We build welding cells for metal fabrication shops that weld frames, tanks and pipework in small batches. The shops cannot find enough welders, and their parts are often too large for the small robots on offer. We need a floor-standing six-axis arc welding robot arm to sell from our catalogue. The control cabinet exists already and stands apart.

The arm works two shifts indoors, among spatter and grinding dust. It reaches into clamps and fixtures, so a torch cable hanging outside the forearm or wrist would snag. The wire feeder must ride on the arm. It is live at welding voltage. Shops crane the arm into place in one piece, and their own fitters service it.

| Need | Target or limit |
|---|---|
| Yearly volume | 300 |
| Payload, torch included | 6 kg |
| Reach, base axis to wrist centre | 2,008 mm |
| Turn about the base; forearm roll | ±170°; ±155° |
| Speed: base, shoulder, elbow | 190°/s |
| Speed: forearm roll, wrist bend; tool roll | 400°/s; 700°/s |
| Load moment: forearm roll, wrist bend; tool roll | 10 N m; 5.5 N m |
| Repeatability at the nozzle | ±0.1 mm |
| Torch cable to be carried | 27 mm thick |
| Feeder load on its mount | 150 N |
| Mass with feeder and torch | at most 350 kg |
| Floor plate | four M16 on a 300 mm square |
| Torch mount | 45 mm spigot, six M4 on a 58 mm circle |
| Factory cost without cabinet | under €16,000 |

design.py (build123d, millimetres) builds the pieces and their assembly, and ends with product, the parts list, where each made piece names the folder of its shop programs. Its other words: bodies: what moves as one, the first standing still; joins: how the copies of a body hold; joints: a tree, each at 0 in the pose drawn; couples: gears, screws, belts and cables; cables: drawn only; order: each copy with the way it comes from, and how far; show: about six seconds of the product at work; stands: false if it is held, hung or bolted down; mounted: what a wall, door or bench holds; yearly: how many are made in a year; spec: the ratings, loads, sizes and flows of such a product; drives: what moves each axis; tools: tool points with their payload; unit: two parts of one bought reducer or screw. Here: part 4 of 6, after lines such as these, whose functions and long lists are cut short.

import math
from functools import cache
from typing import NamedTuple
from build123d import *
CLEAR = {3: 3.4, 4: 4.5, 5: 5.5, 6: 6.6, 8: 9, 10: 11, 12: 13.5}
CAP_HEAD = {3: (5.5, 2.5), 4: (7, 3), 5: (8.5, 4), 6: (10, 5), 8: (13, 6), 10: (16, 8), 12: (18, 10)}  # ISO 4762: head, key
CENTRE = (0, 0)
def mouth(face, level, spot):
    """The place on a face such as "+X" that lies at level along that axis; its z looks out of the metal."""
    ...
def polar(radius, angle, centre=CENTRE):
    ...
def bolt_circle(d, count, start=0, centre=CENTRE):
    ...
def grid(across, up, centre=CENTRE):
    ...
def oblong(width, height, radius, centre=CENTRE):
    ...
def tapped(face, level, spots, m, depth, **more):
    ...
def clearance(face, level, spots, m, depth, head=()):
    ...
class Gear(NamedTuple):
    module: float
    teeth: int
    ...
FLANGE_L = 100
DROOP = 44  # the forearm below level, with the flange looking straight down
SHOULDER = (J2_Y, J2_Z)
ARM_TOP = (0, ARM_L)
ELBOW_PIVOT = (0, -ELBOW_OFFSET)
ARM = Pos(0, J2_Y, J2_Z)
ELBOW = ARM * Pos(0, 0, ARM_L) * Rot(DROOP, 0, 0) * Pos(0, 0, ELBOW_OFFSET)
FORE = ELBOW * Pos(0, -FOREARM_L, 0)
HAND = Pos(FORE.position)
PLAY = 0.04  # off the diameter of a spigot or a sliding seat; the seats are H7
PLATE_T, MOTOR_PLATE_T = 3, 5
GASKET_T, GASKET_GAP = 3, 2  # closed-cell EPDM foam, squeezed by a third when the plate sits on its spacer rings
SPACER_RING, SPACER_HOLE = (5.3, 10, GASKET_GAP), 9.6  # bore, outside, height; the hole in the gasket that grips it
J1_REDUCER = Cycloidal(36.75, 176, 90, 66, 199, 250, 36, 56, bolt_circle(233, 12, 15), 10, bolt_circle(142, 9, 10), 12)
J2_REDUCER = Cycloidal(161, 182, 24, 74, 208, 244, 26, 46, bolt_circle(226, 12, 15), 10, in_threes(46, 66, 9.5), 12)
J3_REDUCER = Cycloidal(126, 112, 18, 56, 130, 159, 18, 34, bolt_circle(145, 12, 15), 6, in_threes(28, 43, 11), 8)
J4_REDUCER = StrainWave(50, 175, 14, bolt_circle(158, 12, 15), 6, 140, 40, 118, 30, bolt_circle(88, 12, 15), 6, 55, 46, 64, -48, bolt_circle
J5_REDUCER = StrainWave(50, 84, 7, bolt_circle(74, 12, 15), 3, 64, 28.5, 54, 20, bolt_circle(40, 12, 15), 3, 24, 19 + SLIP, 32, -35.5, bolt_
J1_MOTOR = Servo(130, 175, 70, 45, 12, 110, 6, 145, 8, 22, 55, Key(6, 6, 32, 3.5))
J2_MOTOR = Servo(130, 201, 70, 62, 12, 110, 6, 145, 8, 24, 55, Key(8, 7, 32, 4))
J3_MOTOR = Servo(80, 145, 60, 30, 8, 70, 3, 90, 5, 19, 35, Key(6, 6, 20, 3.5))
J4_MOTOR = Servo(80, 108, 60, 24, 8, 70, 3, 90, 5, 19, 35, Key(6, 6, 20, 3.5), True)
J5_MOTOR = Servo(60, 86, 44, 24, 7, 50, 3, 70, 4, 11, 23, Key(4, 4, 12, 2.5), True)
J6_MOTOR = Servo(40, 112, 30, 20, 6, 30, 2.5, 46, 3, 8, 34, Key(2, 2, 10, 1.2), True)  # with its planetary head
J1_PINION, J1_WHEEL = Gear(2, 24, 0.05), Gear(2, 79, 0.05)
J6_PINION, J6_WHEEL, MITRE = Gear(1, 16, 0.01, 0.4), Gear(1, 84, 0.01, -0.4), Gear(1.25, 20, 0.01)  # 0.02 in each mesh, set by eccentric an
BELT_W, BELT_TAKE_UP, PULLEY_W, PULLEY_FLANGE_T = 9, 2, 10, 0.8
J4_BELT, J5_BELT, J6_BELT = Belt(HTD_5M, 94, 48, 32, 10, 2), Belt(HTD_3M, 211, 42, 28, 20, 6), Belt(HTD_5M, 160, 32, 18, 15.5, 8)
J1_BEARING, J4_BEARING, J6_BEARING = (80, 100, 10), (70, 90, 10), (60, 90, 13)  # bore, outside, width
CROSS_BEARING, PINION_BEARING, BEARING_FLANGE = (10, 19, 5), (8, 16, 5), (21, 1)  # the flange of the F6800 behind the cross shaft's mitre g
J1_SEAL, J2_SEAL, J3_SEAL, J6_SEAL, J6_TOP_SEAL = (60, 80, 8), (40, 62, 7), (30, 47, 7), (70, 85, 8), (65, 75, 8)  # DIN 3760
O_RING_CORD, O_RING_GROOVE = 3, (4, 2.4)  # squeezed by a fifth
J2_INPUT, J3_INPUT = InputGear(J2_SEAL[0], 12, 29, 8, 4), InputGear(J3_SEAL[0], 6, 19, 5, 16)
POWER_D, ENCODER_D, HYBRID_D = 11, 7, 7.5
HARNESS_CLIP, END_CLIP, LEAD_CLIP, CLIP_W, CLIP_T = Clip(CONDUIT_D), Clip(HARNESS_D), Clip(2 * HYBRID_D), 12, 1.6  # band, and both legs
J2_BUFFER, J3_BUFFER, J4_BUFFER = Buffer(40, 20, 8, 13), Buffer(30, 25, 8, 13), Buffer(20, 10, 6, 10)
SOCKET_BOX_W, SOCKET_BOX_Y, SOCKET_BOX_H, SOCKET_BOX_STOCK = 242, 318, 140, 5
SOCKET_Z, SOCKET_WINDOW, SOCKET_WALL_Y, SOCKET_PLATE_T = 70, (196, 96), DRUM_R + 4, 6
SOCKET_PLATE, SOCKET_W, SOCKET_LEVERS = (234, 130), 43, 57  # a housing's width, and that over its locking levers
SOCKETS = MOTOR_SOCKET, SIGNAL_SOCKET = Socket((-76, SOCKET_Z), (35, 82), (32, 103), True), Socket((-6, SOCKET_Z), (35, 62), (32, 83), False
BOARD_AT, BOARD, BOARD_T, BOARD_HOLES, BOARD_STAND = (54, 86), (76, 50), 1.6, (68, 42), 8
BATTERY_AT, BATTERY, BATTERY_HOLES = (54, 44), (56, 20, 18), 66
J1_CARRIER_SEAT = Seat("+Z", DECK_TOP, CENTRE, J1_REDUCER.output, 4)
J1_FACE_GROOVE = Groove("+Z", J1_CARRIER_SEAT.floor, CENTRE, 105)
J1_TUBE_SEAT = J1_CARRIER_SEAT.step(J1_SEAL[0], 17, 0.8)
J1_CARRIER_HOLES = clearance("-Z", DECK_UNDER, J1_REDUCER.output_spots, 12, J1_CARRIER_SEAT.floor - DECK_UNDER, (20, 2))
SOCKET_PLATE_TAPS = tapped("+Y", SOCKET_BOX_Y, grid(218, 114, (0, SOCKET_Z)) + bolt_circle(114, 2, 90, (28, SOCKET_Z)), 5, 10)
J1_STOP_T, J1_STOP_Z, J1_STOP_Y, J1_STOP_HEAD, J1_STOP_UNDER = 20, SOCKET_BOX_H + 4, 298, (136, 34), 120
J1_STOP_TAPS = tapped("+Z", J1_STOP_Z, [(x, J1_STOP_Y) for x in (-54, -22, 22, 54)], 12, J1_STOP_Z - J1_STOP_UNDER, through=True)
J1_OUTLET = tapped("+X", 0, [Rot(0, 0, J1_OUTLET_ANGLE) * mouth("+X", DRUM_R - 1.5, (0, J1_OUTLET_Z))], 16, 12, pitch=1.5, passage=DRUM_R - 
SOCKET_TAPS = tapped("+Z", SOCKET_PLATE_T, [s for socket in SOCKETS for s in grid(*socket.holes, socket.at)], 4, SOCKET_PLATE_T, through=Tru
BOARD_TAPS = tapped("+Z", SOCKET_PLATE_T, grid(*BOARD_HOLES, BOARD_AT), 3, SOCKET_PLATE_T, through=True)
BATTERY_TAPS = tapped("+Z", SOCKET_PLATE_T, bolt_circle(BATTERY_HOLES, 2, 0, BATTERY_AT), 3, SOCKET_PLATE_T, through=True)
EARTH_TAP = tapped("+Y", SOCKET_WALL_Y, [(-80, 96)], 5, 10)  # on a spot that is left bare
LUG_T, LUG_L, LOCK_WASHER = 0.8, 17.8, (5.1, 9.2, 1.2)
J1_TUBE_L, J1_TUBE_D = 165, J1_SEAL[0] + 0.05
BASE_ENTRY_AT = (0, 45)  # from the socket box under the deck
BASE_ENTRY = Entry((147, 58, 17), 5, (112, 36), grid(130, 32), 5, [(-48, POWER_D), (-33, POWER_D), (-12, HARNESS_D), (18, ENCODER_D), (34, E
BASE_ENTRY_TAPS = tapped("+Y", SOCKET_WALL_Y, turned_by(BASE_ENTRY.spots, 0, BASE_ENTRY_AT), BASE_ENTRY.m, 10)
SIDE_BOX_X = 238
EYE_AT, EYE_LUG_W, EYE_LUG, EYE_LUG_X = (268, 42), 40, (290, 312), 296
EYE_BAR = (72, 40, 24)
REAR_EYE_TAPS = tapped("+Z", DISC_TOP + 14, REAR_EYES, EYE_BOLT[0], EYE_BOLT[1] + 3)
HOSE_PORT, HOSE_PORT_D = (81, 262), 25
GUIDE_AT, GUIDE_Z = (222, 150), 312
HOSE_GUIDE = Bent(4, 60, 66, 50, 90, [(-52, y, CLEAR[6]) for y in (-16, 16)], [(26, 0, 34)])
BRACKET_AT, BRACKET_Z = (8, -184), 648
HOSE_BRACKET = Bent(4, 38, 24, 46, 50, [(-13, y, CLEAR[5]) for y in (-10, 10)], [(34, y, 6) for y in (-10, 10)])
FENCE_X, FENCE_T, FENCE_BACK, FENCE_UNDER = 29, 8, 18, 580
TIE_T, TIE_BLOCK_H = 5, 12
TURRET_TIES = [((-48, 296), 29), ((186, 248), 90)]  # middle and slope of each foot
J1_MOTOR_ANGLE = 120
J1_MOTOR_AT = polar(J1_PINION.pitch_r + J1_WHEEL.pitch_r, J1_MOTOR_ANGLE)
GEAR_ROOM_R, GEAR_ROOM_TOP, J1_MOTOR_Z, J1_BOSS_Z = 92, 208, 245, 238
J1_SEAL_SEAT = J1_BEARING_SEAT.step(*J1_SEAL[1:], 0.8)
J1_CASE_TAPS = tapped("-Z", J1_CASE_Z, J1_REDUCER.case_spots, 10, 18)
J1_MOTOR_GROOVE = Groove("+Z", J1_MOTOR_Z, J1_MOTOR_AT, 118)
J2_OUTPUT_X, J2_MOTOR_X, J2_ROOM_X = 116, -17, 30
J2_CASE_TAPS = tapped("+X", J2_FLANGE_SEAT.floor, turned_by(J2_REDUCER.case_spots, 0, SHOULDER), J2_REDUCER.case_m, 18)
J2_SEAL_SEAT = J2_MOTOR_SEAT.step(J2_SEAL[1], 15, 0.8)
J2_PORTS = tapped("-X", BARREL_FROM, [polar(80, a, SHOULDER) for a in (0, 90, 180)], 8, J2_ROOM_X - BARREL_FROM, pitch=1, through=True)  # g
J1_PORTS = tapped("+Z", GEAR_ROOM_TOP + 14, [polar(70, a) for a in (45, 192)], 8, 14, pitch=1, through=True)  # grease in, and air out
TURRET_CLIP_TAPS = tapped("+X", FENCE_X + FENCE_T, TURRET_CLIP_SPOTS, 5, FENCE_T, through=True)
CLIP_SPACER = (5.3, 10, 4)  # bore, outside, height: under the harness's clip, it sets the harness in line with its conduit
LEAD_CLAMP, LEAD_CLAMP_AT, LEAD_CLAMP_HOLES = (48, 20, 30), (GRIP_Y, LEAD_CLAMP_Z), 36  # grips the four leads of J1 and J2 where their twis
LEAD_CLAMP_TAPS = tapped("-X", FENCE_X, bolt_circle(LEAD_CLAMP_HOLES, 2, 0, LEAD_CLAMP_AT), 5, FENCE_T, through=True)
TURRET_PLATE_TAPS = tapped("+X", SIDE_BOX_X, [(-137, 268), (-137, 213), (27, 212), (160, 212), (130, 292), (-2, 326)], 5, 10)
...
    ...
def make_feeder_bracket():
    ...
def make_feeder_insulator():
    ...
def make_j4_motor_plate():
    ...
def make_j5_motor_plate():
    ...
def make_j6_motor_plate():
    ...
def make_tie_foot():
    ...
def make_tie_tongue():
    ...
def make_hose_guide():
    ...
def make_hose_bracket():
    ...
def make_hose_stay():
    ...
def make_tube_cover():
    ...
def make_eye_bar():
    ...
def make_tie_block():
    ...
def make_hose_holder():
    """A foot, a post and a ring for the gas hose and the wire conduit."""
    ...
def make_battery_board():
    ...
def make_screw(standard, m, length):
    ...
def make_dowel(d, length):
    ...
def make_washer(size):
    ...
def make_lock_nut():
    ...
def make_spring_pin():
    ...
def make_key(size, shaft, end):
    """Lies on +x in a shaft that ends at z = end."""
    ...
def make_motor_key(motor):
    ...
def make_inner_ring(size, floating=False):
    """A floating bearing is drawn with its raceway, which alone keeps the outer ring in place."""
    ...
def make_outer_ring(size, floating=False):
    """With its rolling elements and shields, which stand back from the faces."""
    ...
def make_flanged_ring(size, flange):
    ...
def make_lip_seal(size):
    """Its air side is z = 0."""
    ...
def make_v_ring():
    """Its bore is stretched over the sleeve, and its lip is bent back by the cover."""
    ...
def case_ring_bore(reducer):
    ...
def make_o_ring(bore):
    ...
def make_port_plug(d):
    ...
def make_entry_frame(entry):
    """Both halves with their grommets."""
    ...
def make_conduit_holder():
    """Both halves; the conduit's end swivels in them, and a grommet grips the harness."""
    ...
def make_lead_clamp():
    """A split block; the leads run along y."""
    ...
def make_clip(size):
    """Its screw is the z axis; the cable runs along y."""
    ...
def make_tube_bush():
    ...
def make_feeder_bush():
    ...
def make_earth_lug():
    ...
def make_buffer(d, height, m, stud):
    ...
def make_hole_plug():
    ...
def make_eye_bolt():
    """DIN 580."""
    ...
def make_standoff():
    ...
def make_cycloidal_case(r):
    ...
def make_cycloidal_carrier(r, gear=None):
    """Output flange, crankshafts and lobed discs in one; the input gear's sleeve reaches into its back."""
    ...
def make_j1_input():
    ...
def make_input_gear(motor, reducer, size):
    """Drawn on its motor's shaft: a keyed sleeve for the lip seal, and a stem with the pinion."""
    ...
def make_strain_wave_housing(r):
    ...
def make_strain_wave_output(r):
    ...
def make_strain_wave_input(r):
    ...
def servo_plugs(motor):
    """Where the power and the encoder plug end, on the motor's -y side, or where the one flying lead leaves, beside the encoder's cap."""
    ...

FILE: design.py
def make_servo_case(motor):
    """Stator housing with brake, encoder cap and plugs."""
    frame, (power, encoder) = motor.frame, servo_plugs(motor)
    with BuildPart() as case:
        with BuildSketch():
            RectangleRounded(frame, frame, frame / 12)
        extrude(amount=-motor.length)
        with BuildSketch(across_z(-motor.flange_t)):  # room for the screws and their driver
            for angle in (45, 135, 225, 315):
                with Locations(polar(motor.pcd / 2 + 10, angle)):
                    SlotCenterToCenter(20, CAP_HEAD[motor.m][0] + 1.5, rotation=angle)
        extrude(amount=-motor.length, mode=Mode.SUBTRACT)
        Cylinder(motor.pilot / 2 - PLAY / 2, motor.pilot_h, align=UP)
        add(spun([(0, -motor.length - motor.cap_l), (motor.cap / 2, -motor.length - motor.cap_l, motor.cap / 16), (motor.cap / 2, -motor.length), (0, -motor.length)]))
        if motor.flying_lead:
            with Locations(power):
                Cylinder(HYBRID_D / 2 + 1.25, 16, align=UP)
        else:
            with Locations((0, 0, power[2])):
                Box(0.32 * frame, 0.67 * frame, 0.3 * frame, align=(Align.CENTER, Align.MAX, Align.CENTER))
            with Locations((0, 0, -motor.length)):
                Box(0.3 * frame, 0.48 * frame, 0.8 * motor.cap_l, align=(Align.CENTER, Align.MAX, Align.MAX))
            for plug, d in ((power, 0.26 * frame), (encoder, 0.2 * frame)):
                with BuildSketch(across_y(0)):
                    with Locations((0, plug[2])):
                        Circle(d / 2)
                extrude(amount=-plug[1])
        add(spun(servo_rotor(motor, 0.1)), mode=Mode.SUBTRACT)
        cut(clearance("+Z", 0, motor.spots(), motor.m, motor.flange_t))
    return case.part


def servo_rotor(motor, gap):
    """Shaft, magnets, brake disc and encoder disc."""
    r, l = motor.shaft / 2 + gap, motor.length
    section = [(0, -l - motor.cap_l / 2 - gap), (r, -l - motor.cap_l / 2 - gap)]
    for start, end, size in ((-l - 0.3 * motor.cap_l, -l - 0.2 * motor.cap_l, 0.3 * motor.cap), (-0.9 * l, -0.86 * l, 0.32 * motor.frame), (-0.66 * l, -0.16 * l, 0.25 * motor.frame)):
        section += [(r, start - 3 * gap), (size + 4 * gap, start - 3 * gap), (size + 4 * gap, end + 3 * gap), (r, end + 3 * gap)]
    return section + [(r, motor.shaft_l, 0.5), (0, motor.shaft_l)]


def shaft_tap(motor, m):
    return tapped("+Z", motor.shaft_l, [CENTRE], m, 2.5 * m)


def make_servo_rotor(motor, m=0):
    with BuildPart() as rotor:
        add(spun(servo_rotor(motor, -0.005)))
        add(make_motor_key(motor), mode=Mode.SUBTRACT)
        if m:
            cut(shaft_tap(motor, m))
    return rotor.part


def pulley_tap(form, teeth, bore, key):
    outside = form.tip_r(teeth)
    return tapped("+X", outside, [CENTRE], 4 if bore > 8 else 3, outside - key.top(bore), through=True)


def make_belt_pulley(form, teeth, bore, key):
    """Hubless, with its teeth centred on z = 0; a set screw in the groove on +x stands on the key."""
    outside = form.tip_r(teeth)
    with BuildPart() as pulley:
        Cylinder(outside, PULLEY_W)
        extrude(belt_grooves(form, teeth, -PULLEY_W / 2), amount=PULLEY_W, mode=Mode.SUBTRACT)
        with Locations(*((0, 0, side * (PULLEY_W + PULLEY_FLANGE_T) / 2) for side in (-1, 1))):
            Cylinder(outside + 2, PULLEY_FLANGE_T)
        Hole(bore / 2)
        Box(key.top(bore) + 0.2, key.width, 2 * PULLEY_W, align=(Align.MIN, Align.CENTER, Align.CENTER), mode=Mode.SUBTRACT)
        cut(pulley_tap(form, teeth, bore, key))
    return pulley.part


def belt_point(belt, along, out):
    """The point that lies so far along the loop, clockwise from the top of the driven pulley, and so far outside the pitch line."""
    (r1, r2), a, c = belt.radii, belt.slant, belt.centres
    run, wrap = c * math.cos(a), r2 * (math.pi - 2 * a)
    if along < run:
        return (r1 + out) * math.sin(a) + along * math.cos(a), (r1 + out) * math.cos(a) - along * math.sin(a)
    if along < run + wrap:
        return polar(r2 + out, 90 - math.degrees(a + (along - run) / r2), (c, 0))
    along -= run + wrap
    if along < run:
        return c + (r2 + out) * math.sin(a) - along * math.cos(a), -(r2 + out) * math.cos(a) - along * math.sin(a)
    return polar(r1 + out, math.degrees(a - (along - run) / r1) - 90)


def make_belt(belt):
    pitch, back, land, width, depth = belt.form
    tooth = [(-0.4 * width, 0), (-0.2 * width, depth - 0.3), (0.2 * width, depth - 0.3), (0.4 * width, 0)]
    inside = [belt_point(belt, (k + 0.5) * pitch + u, -land - h) for k in range(belt.teeth) for u, h in tooth]
    (r1, r2), top, far = [r + back for r in belt.radii], 90 - math.degrees(belt.slant), (belt.centres, 0)
    with BuildPart() as loop:
        with BuildSketch():
            with BuildLine():
                ThreePointArc(polar(r1, top), (-r1, 0), polar(r1, -top))
                Line(polar(r1, -top), polar(r2, -top, far))
                ThreePointArc(polar(r2, -top, far), polar(r2, 0, far), polar(r2, top, far))
                Line(polar(r2, top, far), polar(r1, top))
            make_face()
            Polygon(*reversed(inside), align=None, mode=Mode.SUBTRACT)
        extrude(amount=BELT_W / 2, both=True)
    return loop.part


@cache
def make_mitre_gear():
    """The apex of its cone is the origin; hub and teeth lie on +z."""
    cone, back = MITRE.pitch_r * math.sqrt(2), Gear(MITRE.module, MITRE.teeth * math.sqrt(2), MITRE.backlash)
    tip, toe = MITRE.module / math.sqrt(2), 1 - MITRE_FACE / cone
    heel = [(MITRE.pitch_r + tip, MITRE.pitch_r - tip), (MITRE.pitch_r - 2.2 * tip, MITRE.pitch_r + 2.2 * tip)]
    gap = Plane((0, 0, 2 * MITRE.pitch_r), x_dir=(1, 0, -1), z_dir=(1, 0, 1)) * tooth_gap(back).rotate(Axis.Z, -180 / back.teeth)
    with BuildPart() as gear:
        add(spun([(MITRE_BORE / 2, heel[1][1] * toe), (heel[1][0] * toe, heel[1][1] * toe), (heel[0][0] * toe, heel[0][1] * toe), *heel, (MITRE_HUB / 2, heel[1][1]), (MITRE_HUB / 2, MITRE_BACK - 0.5),
                  (6, MITRE_BACK - 0.5), (6, MITRE_BACK), (MITRE_BORE / 2, MITRE_BACK)]))
        slot = Solid.make_loft([scale(gap, f, about=(0, 0, 0), mode=Mode.PRIVATE).face().outer_wire() for f in (toe - 0.05, 1.05)], ruled=True)
        add([slot.rotate(Axis.Z, 360 * k / MITRE.teeth) for k in range(MITRE.teeth)], mode=Mode.SUBTRACT)
        cut(pin_hole(MITRE_HUB, MITRE_PIN_AT))
    return gear.part


# ================================================================ bought: electrics, feeder and torch

def make_socket(size):
    length, (cut_w, cut_l) = size.holes[1] - 10, size.cut_out
    with BuildPart() as socket:
        with BuildSketch():
            RectangleRounded(SOCKET_W, length + 20, 4)
        extrude(amount=4)
        with BuildSketch():
            RectangleRounded(SOCKET_W, length, 5)
        extrude(amount=27)
        with BuildSketch():  # the insert's back, which takes the wires
            RectangleRounded(cut_w - 2, cut_l - 4, 3)
        extrude(amount=-16)
        for side in (-1, 1):  # a locking lever on its pins at each end
            with Locations((0, side * (length / 2 - 16), 18)):
                Cylinder(3, SOCKET_LEVERS, rotation=(0, 90, 0))
            with BuildSketch(across_z(13)):
                with Locations((0, side * (length / 2 - 2))):
                    Rectangle(SOCKET_LEVERS - 2, 38)
                with Locations((0, side * (length / 2 - 6))):
                    Rectangle(SOCKET_W + 4, 38, mode=Mode.SUBTRACT)
            extrude(amount=10)
        with BuildSketch(across_z(27)):  # the pins stand in a well, the sleeves in a block
            RectangleRounded(cut_w, cut_l - 2, 3)
        extrude(amount=-8 if size.male else 6, mode=Mode.SUBTRACT if size.male else Mode.ADD)
        cut(clearance("+Z", 4, grid(*size.holes), 4, 4))
    return socket.part


def make_battery():
    with BuildPart() as battery:
        Box(*BATTERY, align=UP)
        fillet(battery.edges().filter_by(Axis.X).group_by(Axis.Z)[-1], 4)
        with BuildSketch():
            SlotCenterToCenter(BATTERY_HOLES, 9)
        extrude(amount=3)
        cut(clearance("+Z", 3, bolt_circle(BATTERY_HOLES, 2), 3, 3))
    return battery.part


def block_sockets():
    """The place and size of each plug on the plug block, about the block's seat."""
    length, width, height = JUNCTION
    return ([(mouth("-Z", -width / 2, (-height / 2, y)), plug) for y, plug in UNDER_PLUGS]
            + [(mouth("+Y", length / 2, (-height / 2, z)), plug) for z, plug in REAR_PLUGS])


def make_plug_block():
    """With a keyed plug in each socket."""
    length, width, height = JUNCTION
    with BuildPart() as block:
        with BuildSketch(Plane.YZ):
            RectangleRounded(length, width, 3)
        extrude(amount=-height)
        for place, (d, reach) in block_sockets():
            add(place * spun([(0, 0), (0.4 * d, 0), (0.4 * d, 5), (d / 2, 5, 0.5), (d / 2, 0.55 * reach, 0.5), (0.42 * d, 0.55 * reach), (0.36 * d, reach), (0, reach)]))
        cut(clearance("-X", -height, JUNCTION_SPOTS, 4, height, (8, 2)))
    return block.part


def make_wire_feeder():
    """Flat DC motor with gears and encoder, gear plate, four rolls, two pressure arms with their knobs, and the wire guides on the J4 line."""
    y, floor = FEEDER_Y, FEEDER_TAPS.level
    with BuildPart() as body:
        with Locations(mouth("-X", FEEDER_MOTOR_X, FEEDER_MOTOR_AT)):
            add(spun([(0, 0), (58, 0), (58, 8), (72, 8, 3), (72, 38), (76, 38, 1), (76, 46, 2), (50, 54), (0, 54)]))
        with BuildSketch(across_x(FEEDER_MOTOR_X - 32)):
            with Locations(*bolt_circle(142, 4, 20, FEEDER_MOTOR_AT)):
                Circle(8)
        extrude(amount=-15)
        with BuildSketch(across_x(FEEDER_MOTOR_X)):
            add(outline([(y - 92, floor, 5), (y + 62, floor, 5), (y + 88, -20, 10), (y + 88, 30, 8), (y + 40, 56, 8), (y - 40, 56, 8), (y - 88, 30, 8), (y - 92, -20, 10)]))
        extrude(amount=24)
        with BuildSketch(across_z(floor)):
            with Locations((-5, y - 15)):
                RectangleRounded(66, 124, 5)
        extrude(amount=18)
        with BuildSketch(across_x(-12)):  # rolls with their gears
            with Locations(*grid(62, 37, (y, 0))):
                Circle(18)
        extrude(amount=30)
        with BuildSketch(across_x(-12)):  # posts of the guard
            with Locations(*GUARD_TAPS.spots):
                Circle(7)
        extrude(amount=FEEDER_GUARD_X + 12)
        for side in (-1, 1):
            with BuildSketch(across_x(-12)):  # pressure arm
                add(outline([(y + side * 3, 20, 3), (y + side * 66, 20, 3), (y + side * 80, 34, 3), (y + side * 80, 44, 3), (y + side * 3, 50, 6)]))
            extrude(amount=36)
            with BuildSketch(across_x(24)):
                with Locations((y + side * 31, 32)):
                    Circle(5)
            extrude(amount=3)
            with Locations((6, y + side * 72, 8)):
                add(spun([(0, 0), (4, 0), (4, 42), (9, 42), (12, 50), (12, 88, 2), (0, 88)]))
            with Locations((0, y + side * 74, 0)):
                Box(28, 26, 28)
                Cylinder(8, 56, rotation=(90, 0, 0))
        with BuildSketch(across_y(y + 110)):  # the wire's way
            Circle(1.5)
        extrude(amount=220, mode=Mode.SUBTRACT)
        cut(FEEDER_TAPS, GUARD_TAPS)
    return body.part


def make_feeder_guard():
    return sheet(pierced(oblong(128, 72, 3, (FEEDER_Y, -17)), (CLEAR[4], GUARD_TAPS.spots)), PLATE_T)


def make_torch_holder():
    """Flange plate, post and split clamp."""
    top, under = TORCH_CLAMP
    with BuildPart() as holder:
        add(spun([(PASSAGE / 2 - 3, 3), (PASSAGE / 2 - PLAY / 2, 3, 0.5), (PASSAGE / 2 - PLAY / 2, 0), (FLANGE_R - 0.5, 0), (FLANGE_R - 0.5, -TORCH_PLATE_T, 0.8), (PASSAGE / 2 - 3, -TORCH_PLATE_T)]))
        with BuildSketch(across_z(-TORCH_PLATE_T)):
            with Locations(polar(31.5, TORCH_POST_ANGLE)):
                RectangleRounded(17, 20, 3, rotation=TORCH_POST_ANGLE)
        extrude(amount=TORCH_PLATE_T - under + 8)
        with BuildSketch(across_z(-top)):
            Circle(TORCH_BODY_R + 4.5)
            with Locations(polar(26, TORCH_POST_ANGLE)):
                RectangleRounded(28, 20, 3, rotation=TORCH_POST_ANGLE)
            with Locations(polar(27, TORCH_SLIT_ANGLE)):
                RectangleRounded(16, 18, 2, rotation=TORCH_SLIT_ANGLE)
            Circle(TORCH_BODY_R, mode=Mode.SUBTRACT)
            with Locations(polar(27, TORCH_SLIT_ANGLE)):
                Rectangle(20, 1.5, rotation=TORCH_SLIT_ANGLE, mode=Mode.SUBTRACT)
        extrude(amount=top - under)
        split(bisect_by=Plane((*polar(40 - TORCH_POST_CHAMFER, TORCH_POST_ANGLE), -under), z_dir=(*polar(-1, TORCH_POST_ANGLE), 1)))
        cut(TORCH_PLATE_HOLES, TOOL_DOWEL._replace(face="+Z", depth=TOOL_DOWEL.depth + 0.5, through=True), TORCH_CLAMP_HOLES, TORCH_CLAMP_TAPS)
    return holder.part


def make_torch_body():
    """Cable coupling and collision sensor."""
    r, top, under = TORCH_SLEEVE
    return turned([(6, -47), (17, -47, 2), (17, -62), (TORCH_BODY_R, -62, 1.5), (TORCH_BODY_R, -top), (r, -top), (r, -under), (TORCH_BODY_R, -under),
                   (TORCH_BODY_R, -TORCH_HEAD[0], 1), (3, -TORCH_HEAD[0]), (3, -70), (6, -70)])


def make_torch_insulator():
    r, top, under = TORCH_SLEEVE
    return turned([(r, -top), (TORCH_BODY_R, -top), (TORCH_BODY_R, -under), (r, -under)])


def make_torch_head():
    top, under = TORCH_HEAD
    with BuildPart() as head:
        add(spun([(3, -top), (18, -top), (18, -top - 24), (20, -top - 24), (20, -top - 46, 1), (16, -top - 46), (16, -top - 54, 1), (10.5, -top - 54), (10.5, -under), (3, -under)]))
        with BuildSketch(across_z(-top - 2)):  # the sensor's plug housing
            with Locations(polar(14, 250)):
                RectangleRounded(26, 26, 2, rotation=250)
            Circle(3, mode=Mode.SUBTRACT)
        extrude(amount=-32)
        cut(TORCH_HEAD_HOLE)
    return head.part


def make_torch_nut():
    top, under = TORCH_NUT
    return turned([(3, -top), (16, -top, 1.5), (16, -under, 1.5), (3, -under)], NECK_TAP)


def make_torch_neck():
    with BuildPart() as neck:
        with BuildLine(Plane.YZ):
            drop = Line((0, -TORCH_NUT[1]), (0, -NECK_BEND_AT))
            bend = CenterArc((NECK_BEND_R, -NECK_BEND_AT), NECK_BEND_R, 180, NECK_ANGLE)
            PolarLine(bend @ 1, NECK_L, NECK_ANGLE - 90)
        with BuildSketch(across_z(-TORCH_NUT[1])):
            Circle(NECK_R)
            Circle(3, mode=Mode.SUBTRACT)
        sweep()
    return neck.part


def make_gas_nozzle():
    """With its diffuser and contact tip."""
    return turned([(0.6, 0), (10.5, 0, 1), (10.5, 20 - NOZZLE_L), (9.5, -NOZZLE_L), (8, -NOZZLE_L), (8.5, -40), (3, -40), (3, 3 - NOZZLE_L), (0.6, 3 - NOZZLE_L)])


# ================================================================ places

FLOOR = Location()
FLIP = Rot(180, 0, 0)


def on_shaft(place, turn):
    return place * Rot(0, 0, turn)


def nearest(angle, pitch):
    return (angle + pitch / 2) % pitch - pitch / 2


SOCKET_FACE = mouth("-Y", SOCKET_BOX_Y + GASKET_GAP + SOCKET_PLATE_T, CENTRE)
TURRET_FACE = mouth("+X", SIDE_BOX_X + GASKET_GAP + PLATE_T, CENTRE)
ELBOW_FACE = ELBOW * mouth("+X", ELBOW_X + GASKET_GAP + PLATE_T, CENTRE)
ARM_FACE = ARM * mouth("+X", ARM_OUTER + PLATE_T, CENTRE)
UNDER_PLATE, UNDER_GASKET = Pos(0, 0, -PLATE_T), Pos(0, 0, -PLATE_T - GASKET_T)
TIES = [on_shaft(TURRET_FACE * Pos(*at, lift), slope) for (at, slope), lift in zip(TURRET_TIES, (0, TIE_BLOCK_H))] + [on_shaft(ELBOW_FACE * Pos(*ELBOW_TIE[0]), ELBOW_TIE[1])]
TONGUE = Pos(TIE_T / 2, 0, TIE_T) * Rot(0, -90, 0)

J1_UNIT = Pos(0, 0, J1_CARRIER_SEAT.floor)
J2_UNIT = on_shaft(mouth("-X", J2_OUTPUT_X, SHOULDER), 180)
J3_OUTPUT = on_shaft(ARM * mouth("-X", J3_OUTPUT_X, ARM_TOP), 180)
J3_UNIT = ELBOW * mouth("-X", J3_OUTPUT_X, ELBOW_PIVOT)
J4_UNIT = ELBOW * mouth("-Y", J4_FLANGE_SEAT.floor, CENTRE)
J5_UNIT = FORE * mouth("-X", J5_FLANGE_SEAT.floor, CENTRE)
J5_OUTPUT = HAND * mouth("-X", J5_FLANGE_SEAT.floor, CENTRE)

J1_SERVO = on_shaft(Pos(*J1_MOTOR_AT, J1_MOTOR_Z), J1_MOTOR_ANGLE) * FLIP
J2_SERVO = mouth("-X", J2_MOTOR_X, SHOULDER) * FLIP
J3_SERVO = ELBOW * on_shaft(mouth("-X", J3_MOTOR_X, ELBOW_PIVOT), 180) * FLIP
J4_SERVO = ELBOW * on_shaft(mouth("+Y", J4_PLATE_Y, J4_BELT.motor), 180)
J5_SERVO = FORE * mouth("+X", MOTOR_PAD_X, J5_BELT.motor)
J6_SERVO = FORE * mouth("+X", MOTOR_PAD_X, J6_BELT.motor)
J6_CASE = on_shaft(J6_SERVO, -90)  # its lead lies on the side where the window is wide
J1_PINION_AT = on_shaft(Pos(*J1_MOTOR_AT, J1_PINION_Z), J1_MOTOR_ANGLE)
J1_WHEEL_TURN = J1_MOTOR_ANGLE + 180 / J1_WHEEL.teeth
J1_WHEEL_AT = on_shaft(Pos(0, 0, J1_WHEEL_Z), J1_WHEEL_TURN)

J4_BELT_AT, J5_BELT_AT, J6_BELT_AT = ELBOW * mouth("-Y", J4_BELT_Y, CENTRE), FORE * mouth("+X", J5_BELT_X, CENTRE), FORE * mouth("+X", J6_BELT_X, CENTRE)
BELT_DRIVES = [(J4_BELT_AT, J4_BELT), (J5_BELT_AT, J5_BELT), (J6_BELT_AT, J6_BELT)]
J4_DRIVEN, J5_DRIVEN, J6_DRIVEN = [on_shaft(at, belt.phases[0]) for at, belt in BELT_DRIVES]
J4_DRIVER, J5_DRIVER, J6_DRIVER = [on_shaft(at * Pos(*belt.motor), belt.phases[1]) for at, belt in BELT_DRIVES]
J4_ROTOR, J5_ROTOR, J6_ROTOR = on_shaft(J4_SERVO, 180 - J4_BELT.phases[1]), on_shaft(J5_SERVO, J5_BELT.phases[1]), on_shaft(J6_SERVO, J6_BELT.phases[1])
BELT_PULLEYS = {  # form, teeth, bore, key
    "J4 motor pulley": (J4_BELT.form, J4_BELT.driver, J4_MOTOR.shaft, J4_MOTOR.key), "J5 motor pulley": (J5_BELT.form, J5_BELT.driver, J5_MOTOR.shaft, J5_MOTOR.key),
    "J6 motor pulley": (J6_BELT.form, J6_BELT.driver, J6_MOTOR.shaft, J6_MOTOR.key), "J6 pulley": (J6_BELT.form, J6_BELT.driven, CROSS_BEARING[0], CROSS_KEY),
}
PULLEY_END = Pos(0, 0, -PULLEY_W / 2)

# Each gear of the wrist is turned so that its teeth stand in the gaps of the one before.
MITRE_TURN = J6_BELT.phases[0] + DROOP + 90 + 180 / MITRE.teeth
MITRE_TURN = min((MITRE_TURN + k * 360 / MITRE.teeth for k in range(MITRE.teeth)), key=lambda a: abs(nearest(a - 180 / J6_PINION.teeth, 360 / J6_PINION.teeth)))
FLANGE_TURN = nearest((180 - MITRE_TURN * J6_PINION.teeth) / J6_WHEEL.teeth, 360 / J6_WHEEL.teeth)
CROSS_AXIS = J6_DRIVEN * Pos(0, 0, CROSS_FROM - J6_BELT_X)
PINION_AXIS = on_shaft(HAND * Pos(PINION_X, 0, 0), MITRE_TURN)
MITRES = [J6_DRIVEN * Pos(0, 0, PINION_X - J6_BELT_X), PINION_AXIS * FLIP]
MITRE_PINS = [place * mouth("+X", 0, (0, MITRE_PIN_AT)) for place in MITRES]
FLANGE = on_shaft(HAND * Pos(0, 0, -FLANGE_L), FLANGE_TURN)
J6_WHEEL_AT = FLANGE * Pos(0, 0, FLANGE_SHOULDER + J6_BEARING[2])
J6_CAP_AT = HAND * Pos(0, 0, J6_BEARING_Z - J6_CAP_T)
J5_ADAPTER_AT = HAND * mouth("+X", J5_ADAPTER_X, CENTRE)
NOZZLE = FLANGE * Pos(0, NECK_BEND_R, -NECK_BEND_AT) * Rot(NECK_ANGLE, 0, 0) * Pos(0, -NECK_BEND_R, -NECK_L)

J1_BEARING_AT = Pos(0, 0, GEAR_ROOM_TOP)
J4_BEARING_AT = ELBOW * mouth("-Y", ELBOW_REAR, CENTRE)
J6_BEARING_AT = HAND * Pos(0, 0, J6_BEARING_Z)
MITRE_BEARING_AT, CROSS_BEARING_AT = (HAND * mouth("+X", x, CENTRE) for x in (MITRE_BEARING_X, CROSS_BEARING_X))
PINION_BEARINGS = [PINION_AXIS * Pos(0, 0, -MITRE_BACK - z) for z in (PINION_SLEEVE_L, PINION_BEARING[2])]
PLUG_BLOCK = ELBOW * Pos(JUNCTION_X, *JUNCTION_AT)
BASE_FRAME, WRIST_FRAME = mouth("+Y", SOCKET_WALL_Y, BASE_ENTRY_AT), FORE * mouth("+Y", WRIST_FLANGE_Y, WRIST_ENTRY_AT)
LEAD_GUIDES = [ELBOW * seat.places()[0] for seat in (SLEEVE_SEAT, J4_COVER_BORE)]
LEAD_GRIP = mouth("-X", FENCE_X, LEAD_CLAMP_AT)
SWIVELS = [on_shaft(ARM * place, SWIVEL_ANGLE) for place in ARM_WAYS.places()]
SWIVEL_NECKS = [place * Rot(SWIVEL_TILT, 0, 0) for place in SWIVELS]
TURRET_CLIPS = [on_shaft(place * Pos(0, 0, lift), 180) for place, lift in zip(TURRET_CLIP_TAPS.places(), (CLIP_SPACER[2], 0))]
ELBOW_CLIPS = [on_shaft(ELBOW * place, turn) for place, turn in zip(ELBOW_CLIP_TAPS.places(), (180, -90, 90))]

EYES = [Pos(*EYE_AT, EYE_LUG[1] + EYE_BAR[2]), *REAR_EYE_TAPS.places()]
EARTHS = [EARTH_TAP.places()[0], ARM * ARM_EARTH_TAP.places()[0]]
J2_BUFFERS, J3_BUFFERS, J4_BUFFERS = J2_BUFFER_TAP.places() + [ARM * J2_REAR_TAP.places()[0]], [ARM * p for p in J3_BUFFER_TAPS.places()], [ELBOW * p for p in J4_BUFFER_TAPS.places()]
FEEDER_BUSHES = [ELBOW * p for p in FEEDER_TAPS.places(FEEDER_INSULATOR_T + FEEDER_BRACKET_T)]
OUTLET_PLUG = J1_OUTLET.places(-1)[0]
FEEDER_MOTOR = ELBOW * mouth("-X", FEEDER_MOTOR_X, FEEDER_MOTOR_AT)
PORTS = J1_PORTS.places() + J2_PORTS.places() + [ELBOW * p for p in J3_PORTS.places()] + [ARM * port.places()[0] for port in ARM_PORTS]


def o_ring_at(unit, reducer):
    return unit * Pos(0, 0, reducer.flange_to + 5)


def in_groove(groove):
    return groove.places()[0] * Pos(0, 0, O_RING_CORD / 2 - O_RING_GROOVE[1])


def heads(frame, holes, over=0):
    """Where the screws of those holes bear: on the counterbore, or on what lies over the holes."""
    return [frame * p for p in holes.places(over - (holes.head[1] if holes.head else 0))]


def grub(hub, tip, length, z=0):
    """A set screw whose tip stands so far from the hub's axis."""
    return [hub * mouth("+X", tip + length, (0, z))]


def motor_heads(place, motor):
    return [place * mouth("-Z", -motor.flange_t, at) for at in motor.spots()]


CAP, BUTTON, SET = "ISO4762", "ISO7380", "ISO4026"
COVERED = GASKET_GAP + PLATE_T
SPACERS = {"base": heads(FLOOR, SOCKET_PLATE_TAPS), "turret": heads(FLOOR, TURRET_PLATE_TAPS) + heads(FLOOR, TURRET_TIE_TAPS), "elbow": heads(ELBOW, ELBOW_PLATE_TAPS) + heads(ELBOW, ELBOW_TIE_TAPS)}
COVER_WASHERS = heads(ELBOW, J4_COVER_HOLES)
BONDED_SEALS = [heads(HAND, port)[0] for port in J6_PORTS]

# Cap screws are class 12.9, and black or zinc flake coated: none of that class is electroplated. Every screw but the earth screws,
# and each plug and stud, goes in with thread locker, which also seals tapped through holes; the joins don't list it
# name: body, standard, thread, length, places
SCREWS = {
    "Socket plate screw": ("base", BUTTON, 5, 16, heads(FLOOR, SOCKET_PLATE_TAPS, GASKET_GAP + SOCKET_PLATE_T)),
    "Socket screw": ("base", CAP, 4, 10, [SOCKET_FACE * mouth("-Z", -4, at) for at in SOCKET_TAPS.spots]),
    "Board screw": ("base", CAP, 3, 6, heads(SOCKET_FACE, BOARD_TAPS, BOARD_STAND + BOARD_T)),
    "Battery screw": ("base", CAP, 3, 8, heads(SOCKET_FACE, BATTERY_TAPS, 3)),
    "Earth screw": ("base", BUTTON, 5, 10, heads(FLOOR, EARTH_TAP, LUG_T + LOCK_WASHER[2])),
    "Entry frame screw": ("base", CAP, 5, 25, heads(FLOOR, BASE_ENTRY_TAPS, BASE_ENTRY.size[2])),
    "J1 stop screw": ("base", CAP, 12, 40, heads(FLOOR, J1_STOP_TAPS, J1_STOP_T)),
    "J1 carrier screw": ("base", CAP, 12, 40, heads(FLOOR, J1_CARRIER_HOLES)),
    "J1 case screw": ("turret", CAP, 10, 35, heads(FLOOR, J1_CASE_TAPS, J1_REDUCER.flange_to - J1_REDUCER.flange_from)),
    "J1 gear screw": ("J1 input", CAP, 6, 25, heads(J1_WHEEL_AT, J1_WHEEL_HOLES)),
    "J1 pinion screw": ("J1 rotor", SET, 6, 6, grub(J1_PINION_AT, J1_MOTOR.key.top(J1_MOTOR.shaft), 6, J1_PINION_TAP.spots[0][1])),
    "J1 motor screw": ("turret", CAP, 8, 25, motor_heads(J1_SERVO, J1_MOTOR)),
    "Turret plate screw": ("turret", BUTTON, 5, 12, heads(FLOOR, TURRET_PLATE_TAPS, COVERED)),
    "Turret tie screw": ("turret", BUTTON, 5, 16, heads(FLOOR, TURRET_TIE_TAPS, COVERED + TIE_T)[:2]),
    "Tie block screw": ("turret", CAP, 5, 30, heads(FLOOR, TURRET_TIE_TAPS, COVERED + TIE_T + TIE_BLOCK_H)[2:]),
    "Eye bar screw": ("turret", CAP, 6, 30, heads(Pos(0, 0, EYE_LUG[1]), EYE_BAR_HOLES)),
    "Hose guide screw": ("turret", CAP, 6, 12, heads(FLOOR, GUIDE_TAPS, HOSE_GUIDE.t)),
    "Hose bracket screw": ("turret", BUTTON, 5, 10, heads(FLOOR, BRACKET_TAPS, HOSE_BRACKET.t)),
    "End clip screw": ("turret", CAP, 5, 16, [TURRET_CLIPS[0] * Pos(0, 0, CLIP_T)]),
    "Turret clip screw": ("turret", CAP, 5, 10, [TURRET_CLIPS[1] * Pos(0, 0, CLIP_T)]),
    "Lead clamp screw": ("turret", CAP, 5, 40, heads(FLOOR, LEAD_CLAMP_TAPS, LEAD_CLAMP[2])),
    "J2 case screw": ("turret", CAP, 10, 35, heads(FLOOR, J2_CASE_TAPS, J2_REDUCER.flange_to - J2_REDUCER.flange_from)),
    "J2 motor screw": ("turret", CAP, 8, 25, motor_heads(J2_SERVO, J2_MOTOR)),
    "J2 draw screw": ("J2 rotor", CAP, 8, 45, [J2_SERVO * Pos(0, 0, J2_MOTOR.shaft_l + J2_INPUT.stem)]),
    "J2 output screw": ("lower arm", CAP, 12, 25, heads(ARM, J2_OUTPUT_HOLES)),
    "J3 output screw": ("lower arm", CAP, 8, 30, heads(ARM, J3_OUTPUT_HOLES)),
    "Arm cover screw": ("lower arm", BUTTON, 4, 10, heads(ARM, ARM_COVER_TAPS, PLATE_T)),
    "Hose holder screw": ("lower arm", BUTTON, 4, 16, [ARM_FACE * Pos(*at, HOLDER_FOOT) for at in HOLDER_SPOTS]),
    "Conduit holder screw": ("lower arm", CAP, 5, 12, heads(ARM, SWIVEL_TAPS, SWIVEL[2])),
    "Arm earth screw": ("lower arm", BUTTON, 5, 10, heads(ARM, ARM_EARTH_TAP, LUG_T + LOCK_WASHER[2])),
    "Arm tooling screw": ("lower arm", SET, 8, 10, heads(ARM, ARM_TOOLING)),
    "J3 case screw": ("elbow", CAP, 6, 30, heads(ELBOW, J3_CASE_TAPS, J3_REDUCER.flange_to - J3_REDUCER.flange_from)),
    "J3 motor screw": ("elbow", CAP, 5, 16, motor_heads(J3_SERVO, J3_MOTOR)),
    "J3 draw screw": ("J3 rotor", CAP, 5, 30, [J3_SERVO * Pos(0, 0, J3_MOTOR.shaft_l + J3_INPUT.stem)]),
    "J4 case screw": ("elbow", CAP, 6, 25, heads(ELBOW, J4_CASE_TAPS, J4_REDUCER.flange_t)),
    "J4 pulley screw": ("J4 input", CAP, 4, 16, [J4_DRIVEN * PULLEY_END * mouth("-Z", J4_PULLEY_L - J4_PULLEY_HOLES.depth, at) for at in J4_PULLEY_HOLES.spots]),
    "J4 motor screw": ("elbow", CAP, 5, 12, motor_heads(J4_SERVO, J4_MOTOR)),
    "J4 plate screw": ("elbow", CAP, 5, 12, heads(ELBOW, J4_PLATE_TAPS, MOTOR_PLATE_T)),
    "J4 set screw": ("J4 rotor", SET, 4, 5, grub(J4_DRIVER, J4_MOTOR.key.top(J4_MOTOR.shaft), 5)),
    "Belt cover screw": ("elbow", BUTTON, 6, 16, [place * Pos(0, 0, WASHER[2]) for place in COVER_WASHERS]),
    "Elbow plate screw": ("elbow", BUTTON, 4, 12, heads(ELBOW, ELBOW_PLATE_TAPS, COVERED)),
    "Elbow tie screw": ("elbow", BUTTON, 5, 20, heads(ELBOW, ELBOW_TIE_TAPS, COVERED + TIE_T)),
    "Elbow clip screw": ("elbow", CAP, 5, 10, heads(ELBOW, ELBOW_CLIP_TAPS, CLIP_T)),
    "Plug block screw": ("elbow", CAP, 4, 40, heads(ELBOW, JUNCTION_TAPS, JUNCTION[2] - 2)),
    "Feeder bracket screw": ("elbow", CAP, 8, 20, heads(ELBOW, FEEDER_PAD_TAPS, FEEDER_BRACKET_T)),
    "Feeder screw": ("elbow", CAP, 8, 30, [place * Pos(0, 0, FEEDER_BUSH_T + FEEDER_WASHER[2]) for place in FEEDER_BUSHES]),
    "Guard screw": ("elbow", BUTTON, 4, 10, heads(ELBOW, GUARD_TAPS, PLATE_T)),
    "J4 output screw": ("forearm", CAP, 6, 20, heads(ELBOW, J4_ADAPTER_HOLES)),
    "Front guide screw": ("forearm", BUTTON, 4, 10, heads(ELBOW, LEAD_GUIDE_TAPS, LEAD_GUIDE_T)),
    "Rear guide screw": ("elbow", BUTTON, 4, 12, heads(ELBOW, COVER_GUIDE_HOLES, LEAD_GUIDE_T)),
    "Tube rear screw": ("forearm", CAP, 10, 35, heads(ELBOW, TUBE_REAR_HOLES)),
    "Tube tab screw": ("forearm", CAP, 10, 25, heads(ELBOW, TUBE_TAB_HOLE)),
    "Tube front screw": ("forearm", CAP, 10, 35, heads(ELBOW, TUBE_FRONT_HOLES)),
    "Tube cover screw": ("forearm", BUTTON, 4, 6, heads(ELBOW, TUBE_COVER_TAPS, TUBE_COVER_T)),
    "J5 case screw": ("forearm", CAP, 3, 12, heads(FORE, J5_CASE_TAPS, J5_REDUCER.flange_t)),
    "J5 motor screw": ("forearm", CAP, 4, 12, motor_heads(J5_SERVO, J5_MOTOR)),
    "J6 motor screw": ("forearm", CAP, 3, 10, motor_heads(J6_SERVO, J6_MOTOR)),
    "J5 plate screw": ("forearm", CAP, 4, 12, heads(FORE, J5_PLATE_TAPS, MOTOR_PLATE_T)),
    "J6 plate screw": ("forearm", CAP, 4, 12, heads(FORE, J6_PLATE_TAPS, MOTOR_PLATE_T)),
    "Wrist cover screw": ("forearm", CAP, 4, 12, heads(FORE, WRIST_COVER_HOLES)),
    "Wrist entry screw": ("forearm", CAP, 4, 16, heads(FORE, WRIST_ENTRY_TAPS, WRIST_ENTRY.size[2])),
    "Wrist tooling screw": ("forearm", SET, 6, 6, heads(FORE, WRIST_TOOLING)),
    "J5 pulley screw": ("J5 input", BUTTON, 3, 8, heads(J5_DRIVEN * PULLEY_END, J5_PULLEY_HOLES)),
    "J5 set screw": ("J5 rotor", SET, 4, 4, grub(J5_DRIVER, J5_MOTOR.key.top(J5_MOTOR.shaft), 4)),
    "J6 set screw": ("J6 rotor", SET, 3, 3, grub(J6_DRIVER, J6_MOTOR.key.top(J6_MOTOR.shaft), 3)),
    "J6 pulley screw": ("cross shaft", SET, 4, 5, grub(J6_DRIVEN, CROSS_KEY.top(CROSS_BEARING[0]), 5)),
    "Pinion sleeve screw": ("wrist", SET, 4, 5, grub(HAND * Pos(0, ECCENTRIC, 0), PINION_X + PINION_SLEEVE_R, 5, PINION_SLEEVE_TAP.spots[0][1])),
    "J5 output screw": ("wrist", CAP, 3, 8, heads(J5_ADAPTER_AT, J5_ADAPTER_HOLES)),
    "Hub screw": ("wrist", CAP, 5, 30, heads(HAND, HUB_HOLES)),
    "Gear cap screw": ("wrist", CAP, 4, 8, heads(HAND, GEAR_CAP_TAPS, PLATE_T)),
    "Bearing cap screw": ("wrist", CAP, 3, 12, heads(J6_CAP_AT, J6_CAP_HOLES)),
    "J6 grease screw": ("wrist", BUTTON, 6, 8, [place * Pos(0, 0, BONDED_SEAL[2]) for place in BONDED_SEALS]),
    "Ring gear screw": ("flange", CAP, 3, 12, heads(J6_WHEEL_AT, J6_WHEEL_HOLES)),
    "Torch mount screw": ("flange", CAP, 4, 12, heads(FLANGE, TORCH_PLATE_HOLES)),
    "Torch clamp screw": ("flange", CAP, 5, 16, heads(FLANGE, TORCH_CLAMP_HOLES)),
    "Neck screw": ("flange", CAP, 4, 8, heads(FLANGE, NECK_TAP)),
}


def screws(name):
    _, standard, m, length, places = SCREWS[name]
    return [place * make_screw(standard, m, length) for place in places]


# ================================================================ assembly

if __name__ == "__main__":
    assembly = Compound(children=[
        FLOOR * make_base(),  # Base-1
        Pos(0, 0, J1_TUBE_SEAT.floor) * make_cable_tube(),  # Cable tube-1
        Pos(0, 0, J1_TUBE_SEAT.floor + J1_TUBE_L) * make_tube_bush(),  # Tube bush-1
        Pos(0, 0, J1_STOP_Z) * make_j1_stop_bar(),  # J1 stop bar-1
        OUTLET_PLUG * make_port_plug(J1_OUTLET.d),  # Outlet plug-1
        BASE_FRAME * make_entry_frame(BASE_ENTRY),  # Base entry frame-1
        *[place * make_clip(HARNESS_CLIP) for place in (TURRET_CLIPS[1], ELBOW_CLIPS[0])],  # Harness clip
        *[place * make_earth_lug() for place in EARTHS],  # Earth lug
        *[place * Pos(0, 0, LUG_T) * make_washer(LOCK_WASHER) for place in EARTHS],  # Lock washer
        SOCKET_FACE * Pos(0, 0, SOCKET_PLATE_T) * make_socket_gasket(),  # Socket gasket-1
        *[place * make_washer(SPACER_RING) for place in sum(SPACERS.values(), [])],  # Spacer ring
        SOCKET_FACE * make_socket_plate(),  # Socket plate-1
        SOCKET_FACE * Pos(*MOTOR_SOCKET.at) * FLIP * make_socket(MOTOR_SOCKET),  # Motor socket-1
        SOCKET_FACE * Pos(*SIGNAL_SOCKET.at) * FLIP * make_socket(SIGNAL_SOCKET),  # Signal socket-1
        *[SOCKET_FACE * place * make_standoff() for place in BOARD_TAPS.places()],  # Standoff
        SOCKET_FACE * Pos(*BOARD_AT, SOCKET_PLATE_T + BOARD_STAND) * make_battery_board(),  # Battery board-1
        SOCKET_FACE * Pos(*BATTERY_AT, SOCKET_PLATE_T) * make_battery(),  # Battery-1

        J1_UNIT * make_cycloidal_carrier(J1_REDUCER),  # J1 reducer carrier-1
        J1_UNIT * make_cycloidal_case(J1_REDUCER),  # J1 reducer case-1
        on_shaft(J1_UNIT, J1_WHEEL_TURN) * make_j1_input(),  # J1 reducer input-1
        o_ring_at(J1_UNIT, J1_REDUCER) * make_o_ring(case_ring_bore(J1_REDUCER)),  # J1 O-ring-1
        in_groove(J1_FACE_GROOVE) * make_o_ring(J1_FACE_GROOVE.bore),  # J1 face O-ring-1
        in_groove(J1_MOTOR_GROOVE) * make_o_ring(J1_MOTOR_GROOVE.bore),  # J1 motor O-ring-1
        J1_WHEEL_AT * make_j1_centre_gear(),  # J1 centre gear-1
        J1_BEARING_AT * make_inner_ring(J1_BEARING, floating=True),  # J1 bearing inner ring-1
        J1_BEARING_AT * make_outer_ring(J1_BEARING, floating=True),  # J1 bearing outer ring-1
        mouth("-Z", J1_SEAL_SEAT.floor, CENTRE) * make_lip_seal(J1_SEAL),  # J1 seal-1
        J1_SERVO * make_servo_case(J1_MOTOR),  # J1 motor-1
        J1_SERVO * make_servo_rotor(J1_MOTOR),  # J1 rotor-1
        J1_SERVO * make_motor_key(J1_MOTOR),  # J1 key-1
        J1_PINION_AT * make_j1_pinion(),  # J1 pinion-1

        FLOOR * make_turret(),  # Turret-1
        TURRET_FACE * UNDER_GASKET * make_turret_gasket(),  # Turret gasket-1
        TURRET_FACE * UNDER_PLATE * make_turret_plate(),  # Turret plate-1
        TURRET_FACE * Pos(*HOSE_PORT) * make_hole_plug(),  # Hole plug-1
        TIES[1] * Pos(0, 0, -TIE_BLOCK_H) * make_tie_block(),  # Tie block-1
        *[place * make_tie_foot() for place in TIES],  # Tie foot
        *[place * TONGUE * make_tie_tongue() for place in TIES],  # Tie tongue
        Pos(0, 0, EYE_LUG[1]) * make_eye_bar(),  # Eye bar-1
        *[place * make_eye_bolt() for place in EYES],  # Eye bolt
        LEAD_GRIP * make_lead_clamp(),  # Lead clamp-1
        TURRET_CLIP_TAPS.places()[0] * make_washer(CLIP_SPACER),  # Clip spacer-1
        Pos(*GUIDE_AT, GUIDE_Z) * Pos(-HOSE_GUIDE.foot_holes[0][0], 0, 0) * make_hose_guide(),  # Hose guide-1
        on_shaft(Pos(*BRACKET_AT, BRACKET_Z), 90) * Pos(-HOSE_BRACKET.foot_holes[0][0], 0, 0) * make_hose_bracket(),  # Hose bracket-1

        *[place * make_buffer(*J2_BUFFER) for place in J2_BUFFERS],  # J2 buffer
        *[place * make_port_plug(J1_PORTS.d) for place in PORTS],  # Grease plug

        J2_UNIT * make_cycloidal_case(J2_REDUCER),  # J2 reducer case-1
        J2_UNIT * make_cycloidal_carrier(J2_REDUCER, J2_INPUT),  # J2 reducer carrier-1
        J2_SERVO * make_input_gear(J2_MOTOR, J2_REDUCER, J2_INPUT),  # J2 input gear-1
        o_ring_at(J2_UNIT, J2_REDUCER) * make_o_ring(case_ring_bore(J2_REDUCER)),  # J2 O-ring-1
        ARM * in_groove(J2_FACE_GROOVE) * make_o_ring(J2_FACE_GROOVE.bore),  # J2 face O-ring-1
        mouth("+X", J2_SEAL_SEAT.floor - J2_SEAL[2], SHOULDER) * make_lip_seal(J2_SEAL),  # J2 seal-1
        J2_SERVO * make_servo_case(J2_MOTOR),  # J2 motor-1
        J2_SERVO * make_servo_rotor(J2_MOTOR, J2_INPUT.m),  # J2 rotor-1
        J2_SERVO * make_motor_key(J2_MOTOR),  # J2 key-1

        ARM * make_lower_arm(),  # Lower arm-1
        ARM_FACE * UNDER_PLATE * make_arm_cover(),  # Arm cover-1
        *[ARM_FACE * Pos(*at) * make_hose_holder() for at in HOLDERS],  # Hose holder
        *[ARM_FACE * Pos(*at, -PLATE_T) * FLIP * make_lock_nut() for at in HOLDER_SPOTS],  # Holder nut
        *[place * make_conduit_holder() for place in SWIVELS],  # Conduit holder
        *[place * make_buffer(*J3_BUFFER) for place in J3_BUFFERS],  # J3 buffer

        J3_UNIT * make_cycloidal_case(J3_REDUCER),  # J3 reducer case-1
        J3_OUTPUT * make_cycloidal_carrier(J3_REDUCER, J3_INPUT),  # J3 reducer carrier-1
        J3_SERVO * make_input_gear(J3_MOTOR, J3_REDUCER, J3_INPUT),  # J3 input gear-1
        o_ring_at(J3_UNIT, J3_REDUCER) * make_o_ring(case_ring_bore(J3_REDUCER)),  # J3 O-ring-1
        ARM * in_groove(J3_FACE_GROOVE) * make_o_ring(J3_FACE_GROOVE.bore),  # J3 face O-ring-1
        ELBOW * mouth("+X", J3_SEAL_SEAT.floor - J3_SEAL[2], ELBOW_PIVOT) * make_lip_seal(J3_SEAL),  # J3 seal-1
        J3_SERVO * make_servo_case(J3_MOTOR),  # J3 motor-1
        J3_SERVO * make_servo_rotor(J3_MOTOR, J3_INPUT.m),  # J3 rotor-1
        J3_SERVO * make_motor_key(J3_MOTOR),  # J3 key-1

        ELBOW * make_elbow_housing(),  # Elbow housing-1
        ELBOW_FACE * UNDER_GASKET * make_elbow_gasket(),  # Elbow gasket-1
        ELBOW_FACE * UNDER_PLATE * make_elbow_plate(),  # Elbow plate-1
        on_shaft(ELBOW_FACE * Pos(*ELBOW_STAY_AT), -DROOP) * make_hose_stay(),  # Hose stay-1
        PLUG_BLOCK * make_plug_block(),  # Plug block-1
        *[place * make_clip(END_CLIP) for place in (TURRET_CLIPS[0], ELBOW_CLIPS[1])],  # Harness end clip
        ELBOW_CLIPS[2] * make_clip(LEAD_CLIP),  # Lead clip-1
        *[place * make_buffer(*J4_BUFFER) for place in J4_BUFFERS],  # J4 buffer
        ELBOW * Pos(0, 0, FEEDER_PAD_Z) * make_feeder_bracket(),  # Feeder bracket-1
        ELBOW * Pos(0, 0, FEEDER_PAD_Z + FEEDER_BRACKET_T) * make_feeder_insulator(),  # Feeder insulator-1
        *[place * make_feeder_bush() for place in FEEDER_BUSHES],  # Feeder bush
        *[place * Pos(0, 0, FEEDER_BUSH_T) * make_washer(FEEDER_WASHER) for place in FEEDER_BUSHES],  # Feeder washer
        ELBOW * make_wire_feeder(),  # Wire feeder-1
        ELBOW * mouth("+X", FEEDER_GUARD_X, CENTRE) * make_feeder_guard(),  # Feeder guard-1

        J4_UNIT * make_strain_wave_housing(J4_REDUCER),  # J4 reducer housing-1
        J4_UNIT * make_strain_wave_output(J4_REDUCER),  # J4 reducer output-1
        on_shaft(J4_UNIT, J4_BELT.phases[0]) * make_strain_wave_input(J4_REDUCER),  # J4 wave generator-1
        J4_DRIVEN * PULLEY_END * make_j4_pulley(),  # J4 pulley-1
        J4_BEARING_AT * make_inner_ring(J4_BEARING, floating=True),  # J4 bearing inner ring-1
        J4_BEARING_AT * make_outer_ring(J4_BEARING, floating=True),  # J4 bearing outer ring-1
        J4_SERVO * make_j4_motor_plate(),  # J4 motor plate-1
        J4_SERVO * make_servo_case(J4_MOTOR),  # J4 motor-1
        J4_ROTOR * make_servo_rotor(J4_MOTOR),  # J4 rotor-1
        J4_ROTOR * make_motor_key(J4_MOTOR),  # J4 key-1
        J4_DRIVER * make_belt_pulley(*BELT_PULLEYS["J4 motor pulley"]),  # J4 motor pulley-1
        on_shaft(J4_BELT_AT, J4_BELT.angle) * make_belt(J4_BELT),  # J4 belt-1
        ELBOW * make_j4_belt_cover(),  # J4 belt cover-1
        *[place * make_washer(WASHER) for place in COVER_WASHERS],  # Washer

        ELBOW * make_j4_adapter(),  # J4 adapter-1
        ELBOW * mouth("-Y", SLEEVE_SEAT.floor + SLEEVE_L - 4, CENTRE) * make_j4_sleeve(),  # J4 sleeve-1
        *[place * make_lead_guide() for place in LEAD_GUIDES],  # Lead guide
        *[place * FLIP * make_lock_nut() for place in heads(ELBOW, COVER_GUIDE_HOLES, -J4_COVER_WALL)],  # Guide nut
        ELBOW * mouth("+Y", J4_COVER_BORE.level - J4_COVER_WALL - V_RING_H, CENTRE) * make_v_ring(),  # J4 V-ring-1
        ELBOW * make_forearm_tube(),  # Forearm tube-1
        *[ELBOW * Pos(0, y, 0) * make_tube_cover() for y in TUBE_COVERS],  # Tube cover
        *[place * make_dowel(*DOWEL) for place in heads(ELBOW, J4_ADAPTER_DOWELS, -DOWEL[1] / 2) + heads(FORE, WRIST_DOWELS, -DOWEL[1] / 2)],  # Tube dowel
        FORE * make_wrist_arm(),  # Wrist arm-1
        FORE * make_wrist_cover(),  # Wrist cover-1
        WRIST_FRAME * make_entry_frame(WRIST_ENTRY),  # Wrist entry frame-1

        J5_UNIT * make_strain_wave_housing(J5_REDUCER),  # J5 reducer housing-1
        J5_OUTPUT * make_strain_wave_output(J5_REDUCER),  # J5 reducer output-1
        on_shaft(J5_UNIT, -J5_BELT.phases[0]) * make_strain_wave_input(J5_REDUCER),  # J5 wave generator-1
        J5_DRIVEN * PULLEY_END * make_j5_pulley(),  # J5 pulley-1
        J5_DRIVEN * PULLEY_END * Pos(0, 0, -PULLEY_FLANGE_T) * make_washer(J5_FLANGE_RING),  # J5 pulley flange-1
        J5_SERVO * make_j5_motor_plate(),  # J5 motor plate-1
        J5_SERVO * make_servo_case(J5_MOTOR),  # J5 motor-1
        J5_ROTOR * make_servo_rotor(J5_MOTOR),  # J5 rotor-1
        J5_ROTOR * make_motor_key(J5_MOTOR),  # J5 key-1
        J5_DRIVER * make_belt_pulley(*BELT_PULLEYS["J5 motor pulley"]),  # J5 motor pulley-1
        on_shaft(J5_BELT_AT, J5_BELT.angle) * make_belt(J5_BELT),  # J5 belt-1

        J6_SERVO * make_j6_motor_plate(),  # J6 motor plate-1
        J6_CASE * make_servo_case(J6_MOTOR),  # J6 motor-1
        J6_ROTOR * make_servo_rotor(J6_MOTOR),  # J6 rotor-1
        J6_ROTOR * make_motor_key(J6_MOTOR),  # J6 key-1
        J6_DRIVER * make_belt_pulley(*BELT_PULLEYS["J6 motor pulley"]),  # J6 motor pulley-1
        on_shaft(J6_BELT_AT, J6_BELT.angle) * make_belt(J6_BELT),  # J6 belt-1
        J6_DRIVEN * make_belt_pulley(*BELT_PULLEYS["J6 pulley"]),  # J6 pulley-1
        CROSS_AXIS * make_cross_shaft(),  # Cross shaft-1
        CROSS_AXIS * make_key(CROSS_KEY, CROSS_BEARING[0], CROSS_L),  # Cross key-1
        CROSS_BEARING_AT * make_inner_ring(CROSS_BEARING),  # Cross bearing inner ring-1
        CROSS_BEARING_AT * make_outer_ring(CROSS_BEARING),  # Cross bearing outer ring-1
        MITRE_BEARING_AT * make_inner_ring(CROSS_BEARING),  # Mitre bearing inner ring-1
        MITRE_BEARING_AT * make_flanged_ring(CROSS_BEARING, BEARING_FLANGE),  # Mitre bearing outer ring-1
        *[place * make_mitre_gear() for place in MITRES],  # Mitre gear
        *[place * make_spring_pin() for place in MITRE_PINS],  # Mitre pin

        J5_ADAPTER_AT * make_j5_adapter(),  # J5 adapter-1
        J5_ADAPTER_AT * Pos(0, 0, -HUB_SHIM[2]) * make_hub_shim(),  # Hub shim-1
        HAND * make_wrist_housing(),  # Wrist housing-1
        HAND * Pos(0, 0, HUB_PAD_Z) * make_gear_cap(),  # Gear cap-1
        PINION_AXIS * Pos(0, 0, PINION_Z) * make_pinion_shaft(),  # Pinion shaft-1
        PINION_BEARINGS[0] * Pos(0, 0, PINION_BEARING[2]) * make_pinion_spacer(),  # Pinion spacer-1
        HAND * Pos(PINION_X, 0, -MITRE_BACK - PINION_SLEEVE_L) * make_pinion_sleeve(),  # Pinion sleeve-1
        HAND * PINION_RELIEF.places(-PINION_RELIEF.depth)[0] * make_washer(PINION_SHIM),  # Pinion shim-1
        *[place * make_inner_ring(PINION_BEARING) for place in PINION_BEARINGS],  # Pinion bearing inner ring
        *[place * make_outer_ring(PINION_BEARING) for place in PINION_BEARINGS],  # Pinion bearing outer ring
        J6_BEARING_AT * make_inner_ring(J6_BEARING),  # J6 bearing inner ring-1
        J6_BEARING_AT * make_outer_ring(J6_BEARING),  # J6 bearing outer ring-1
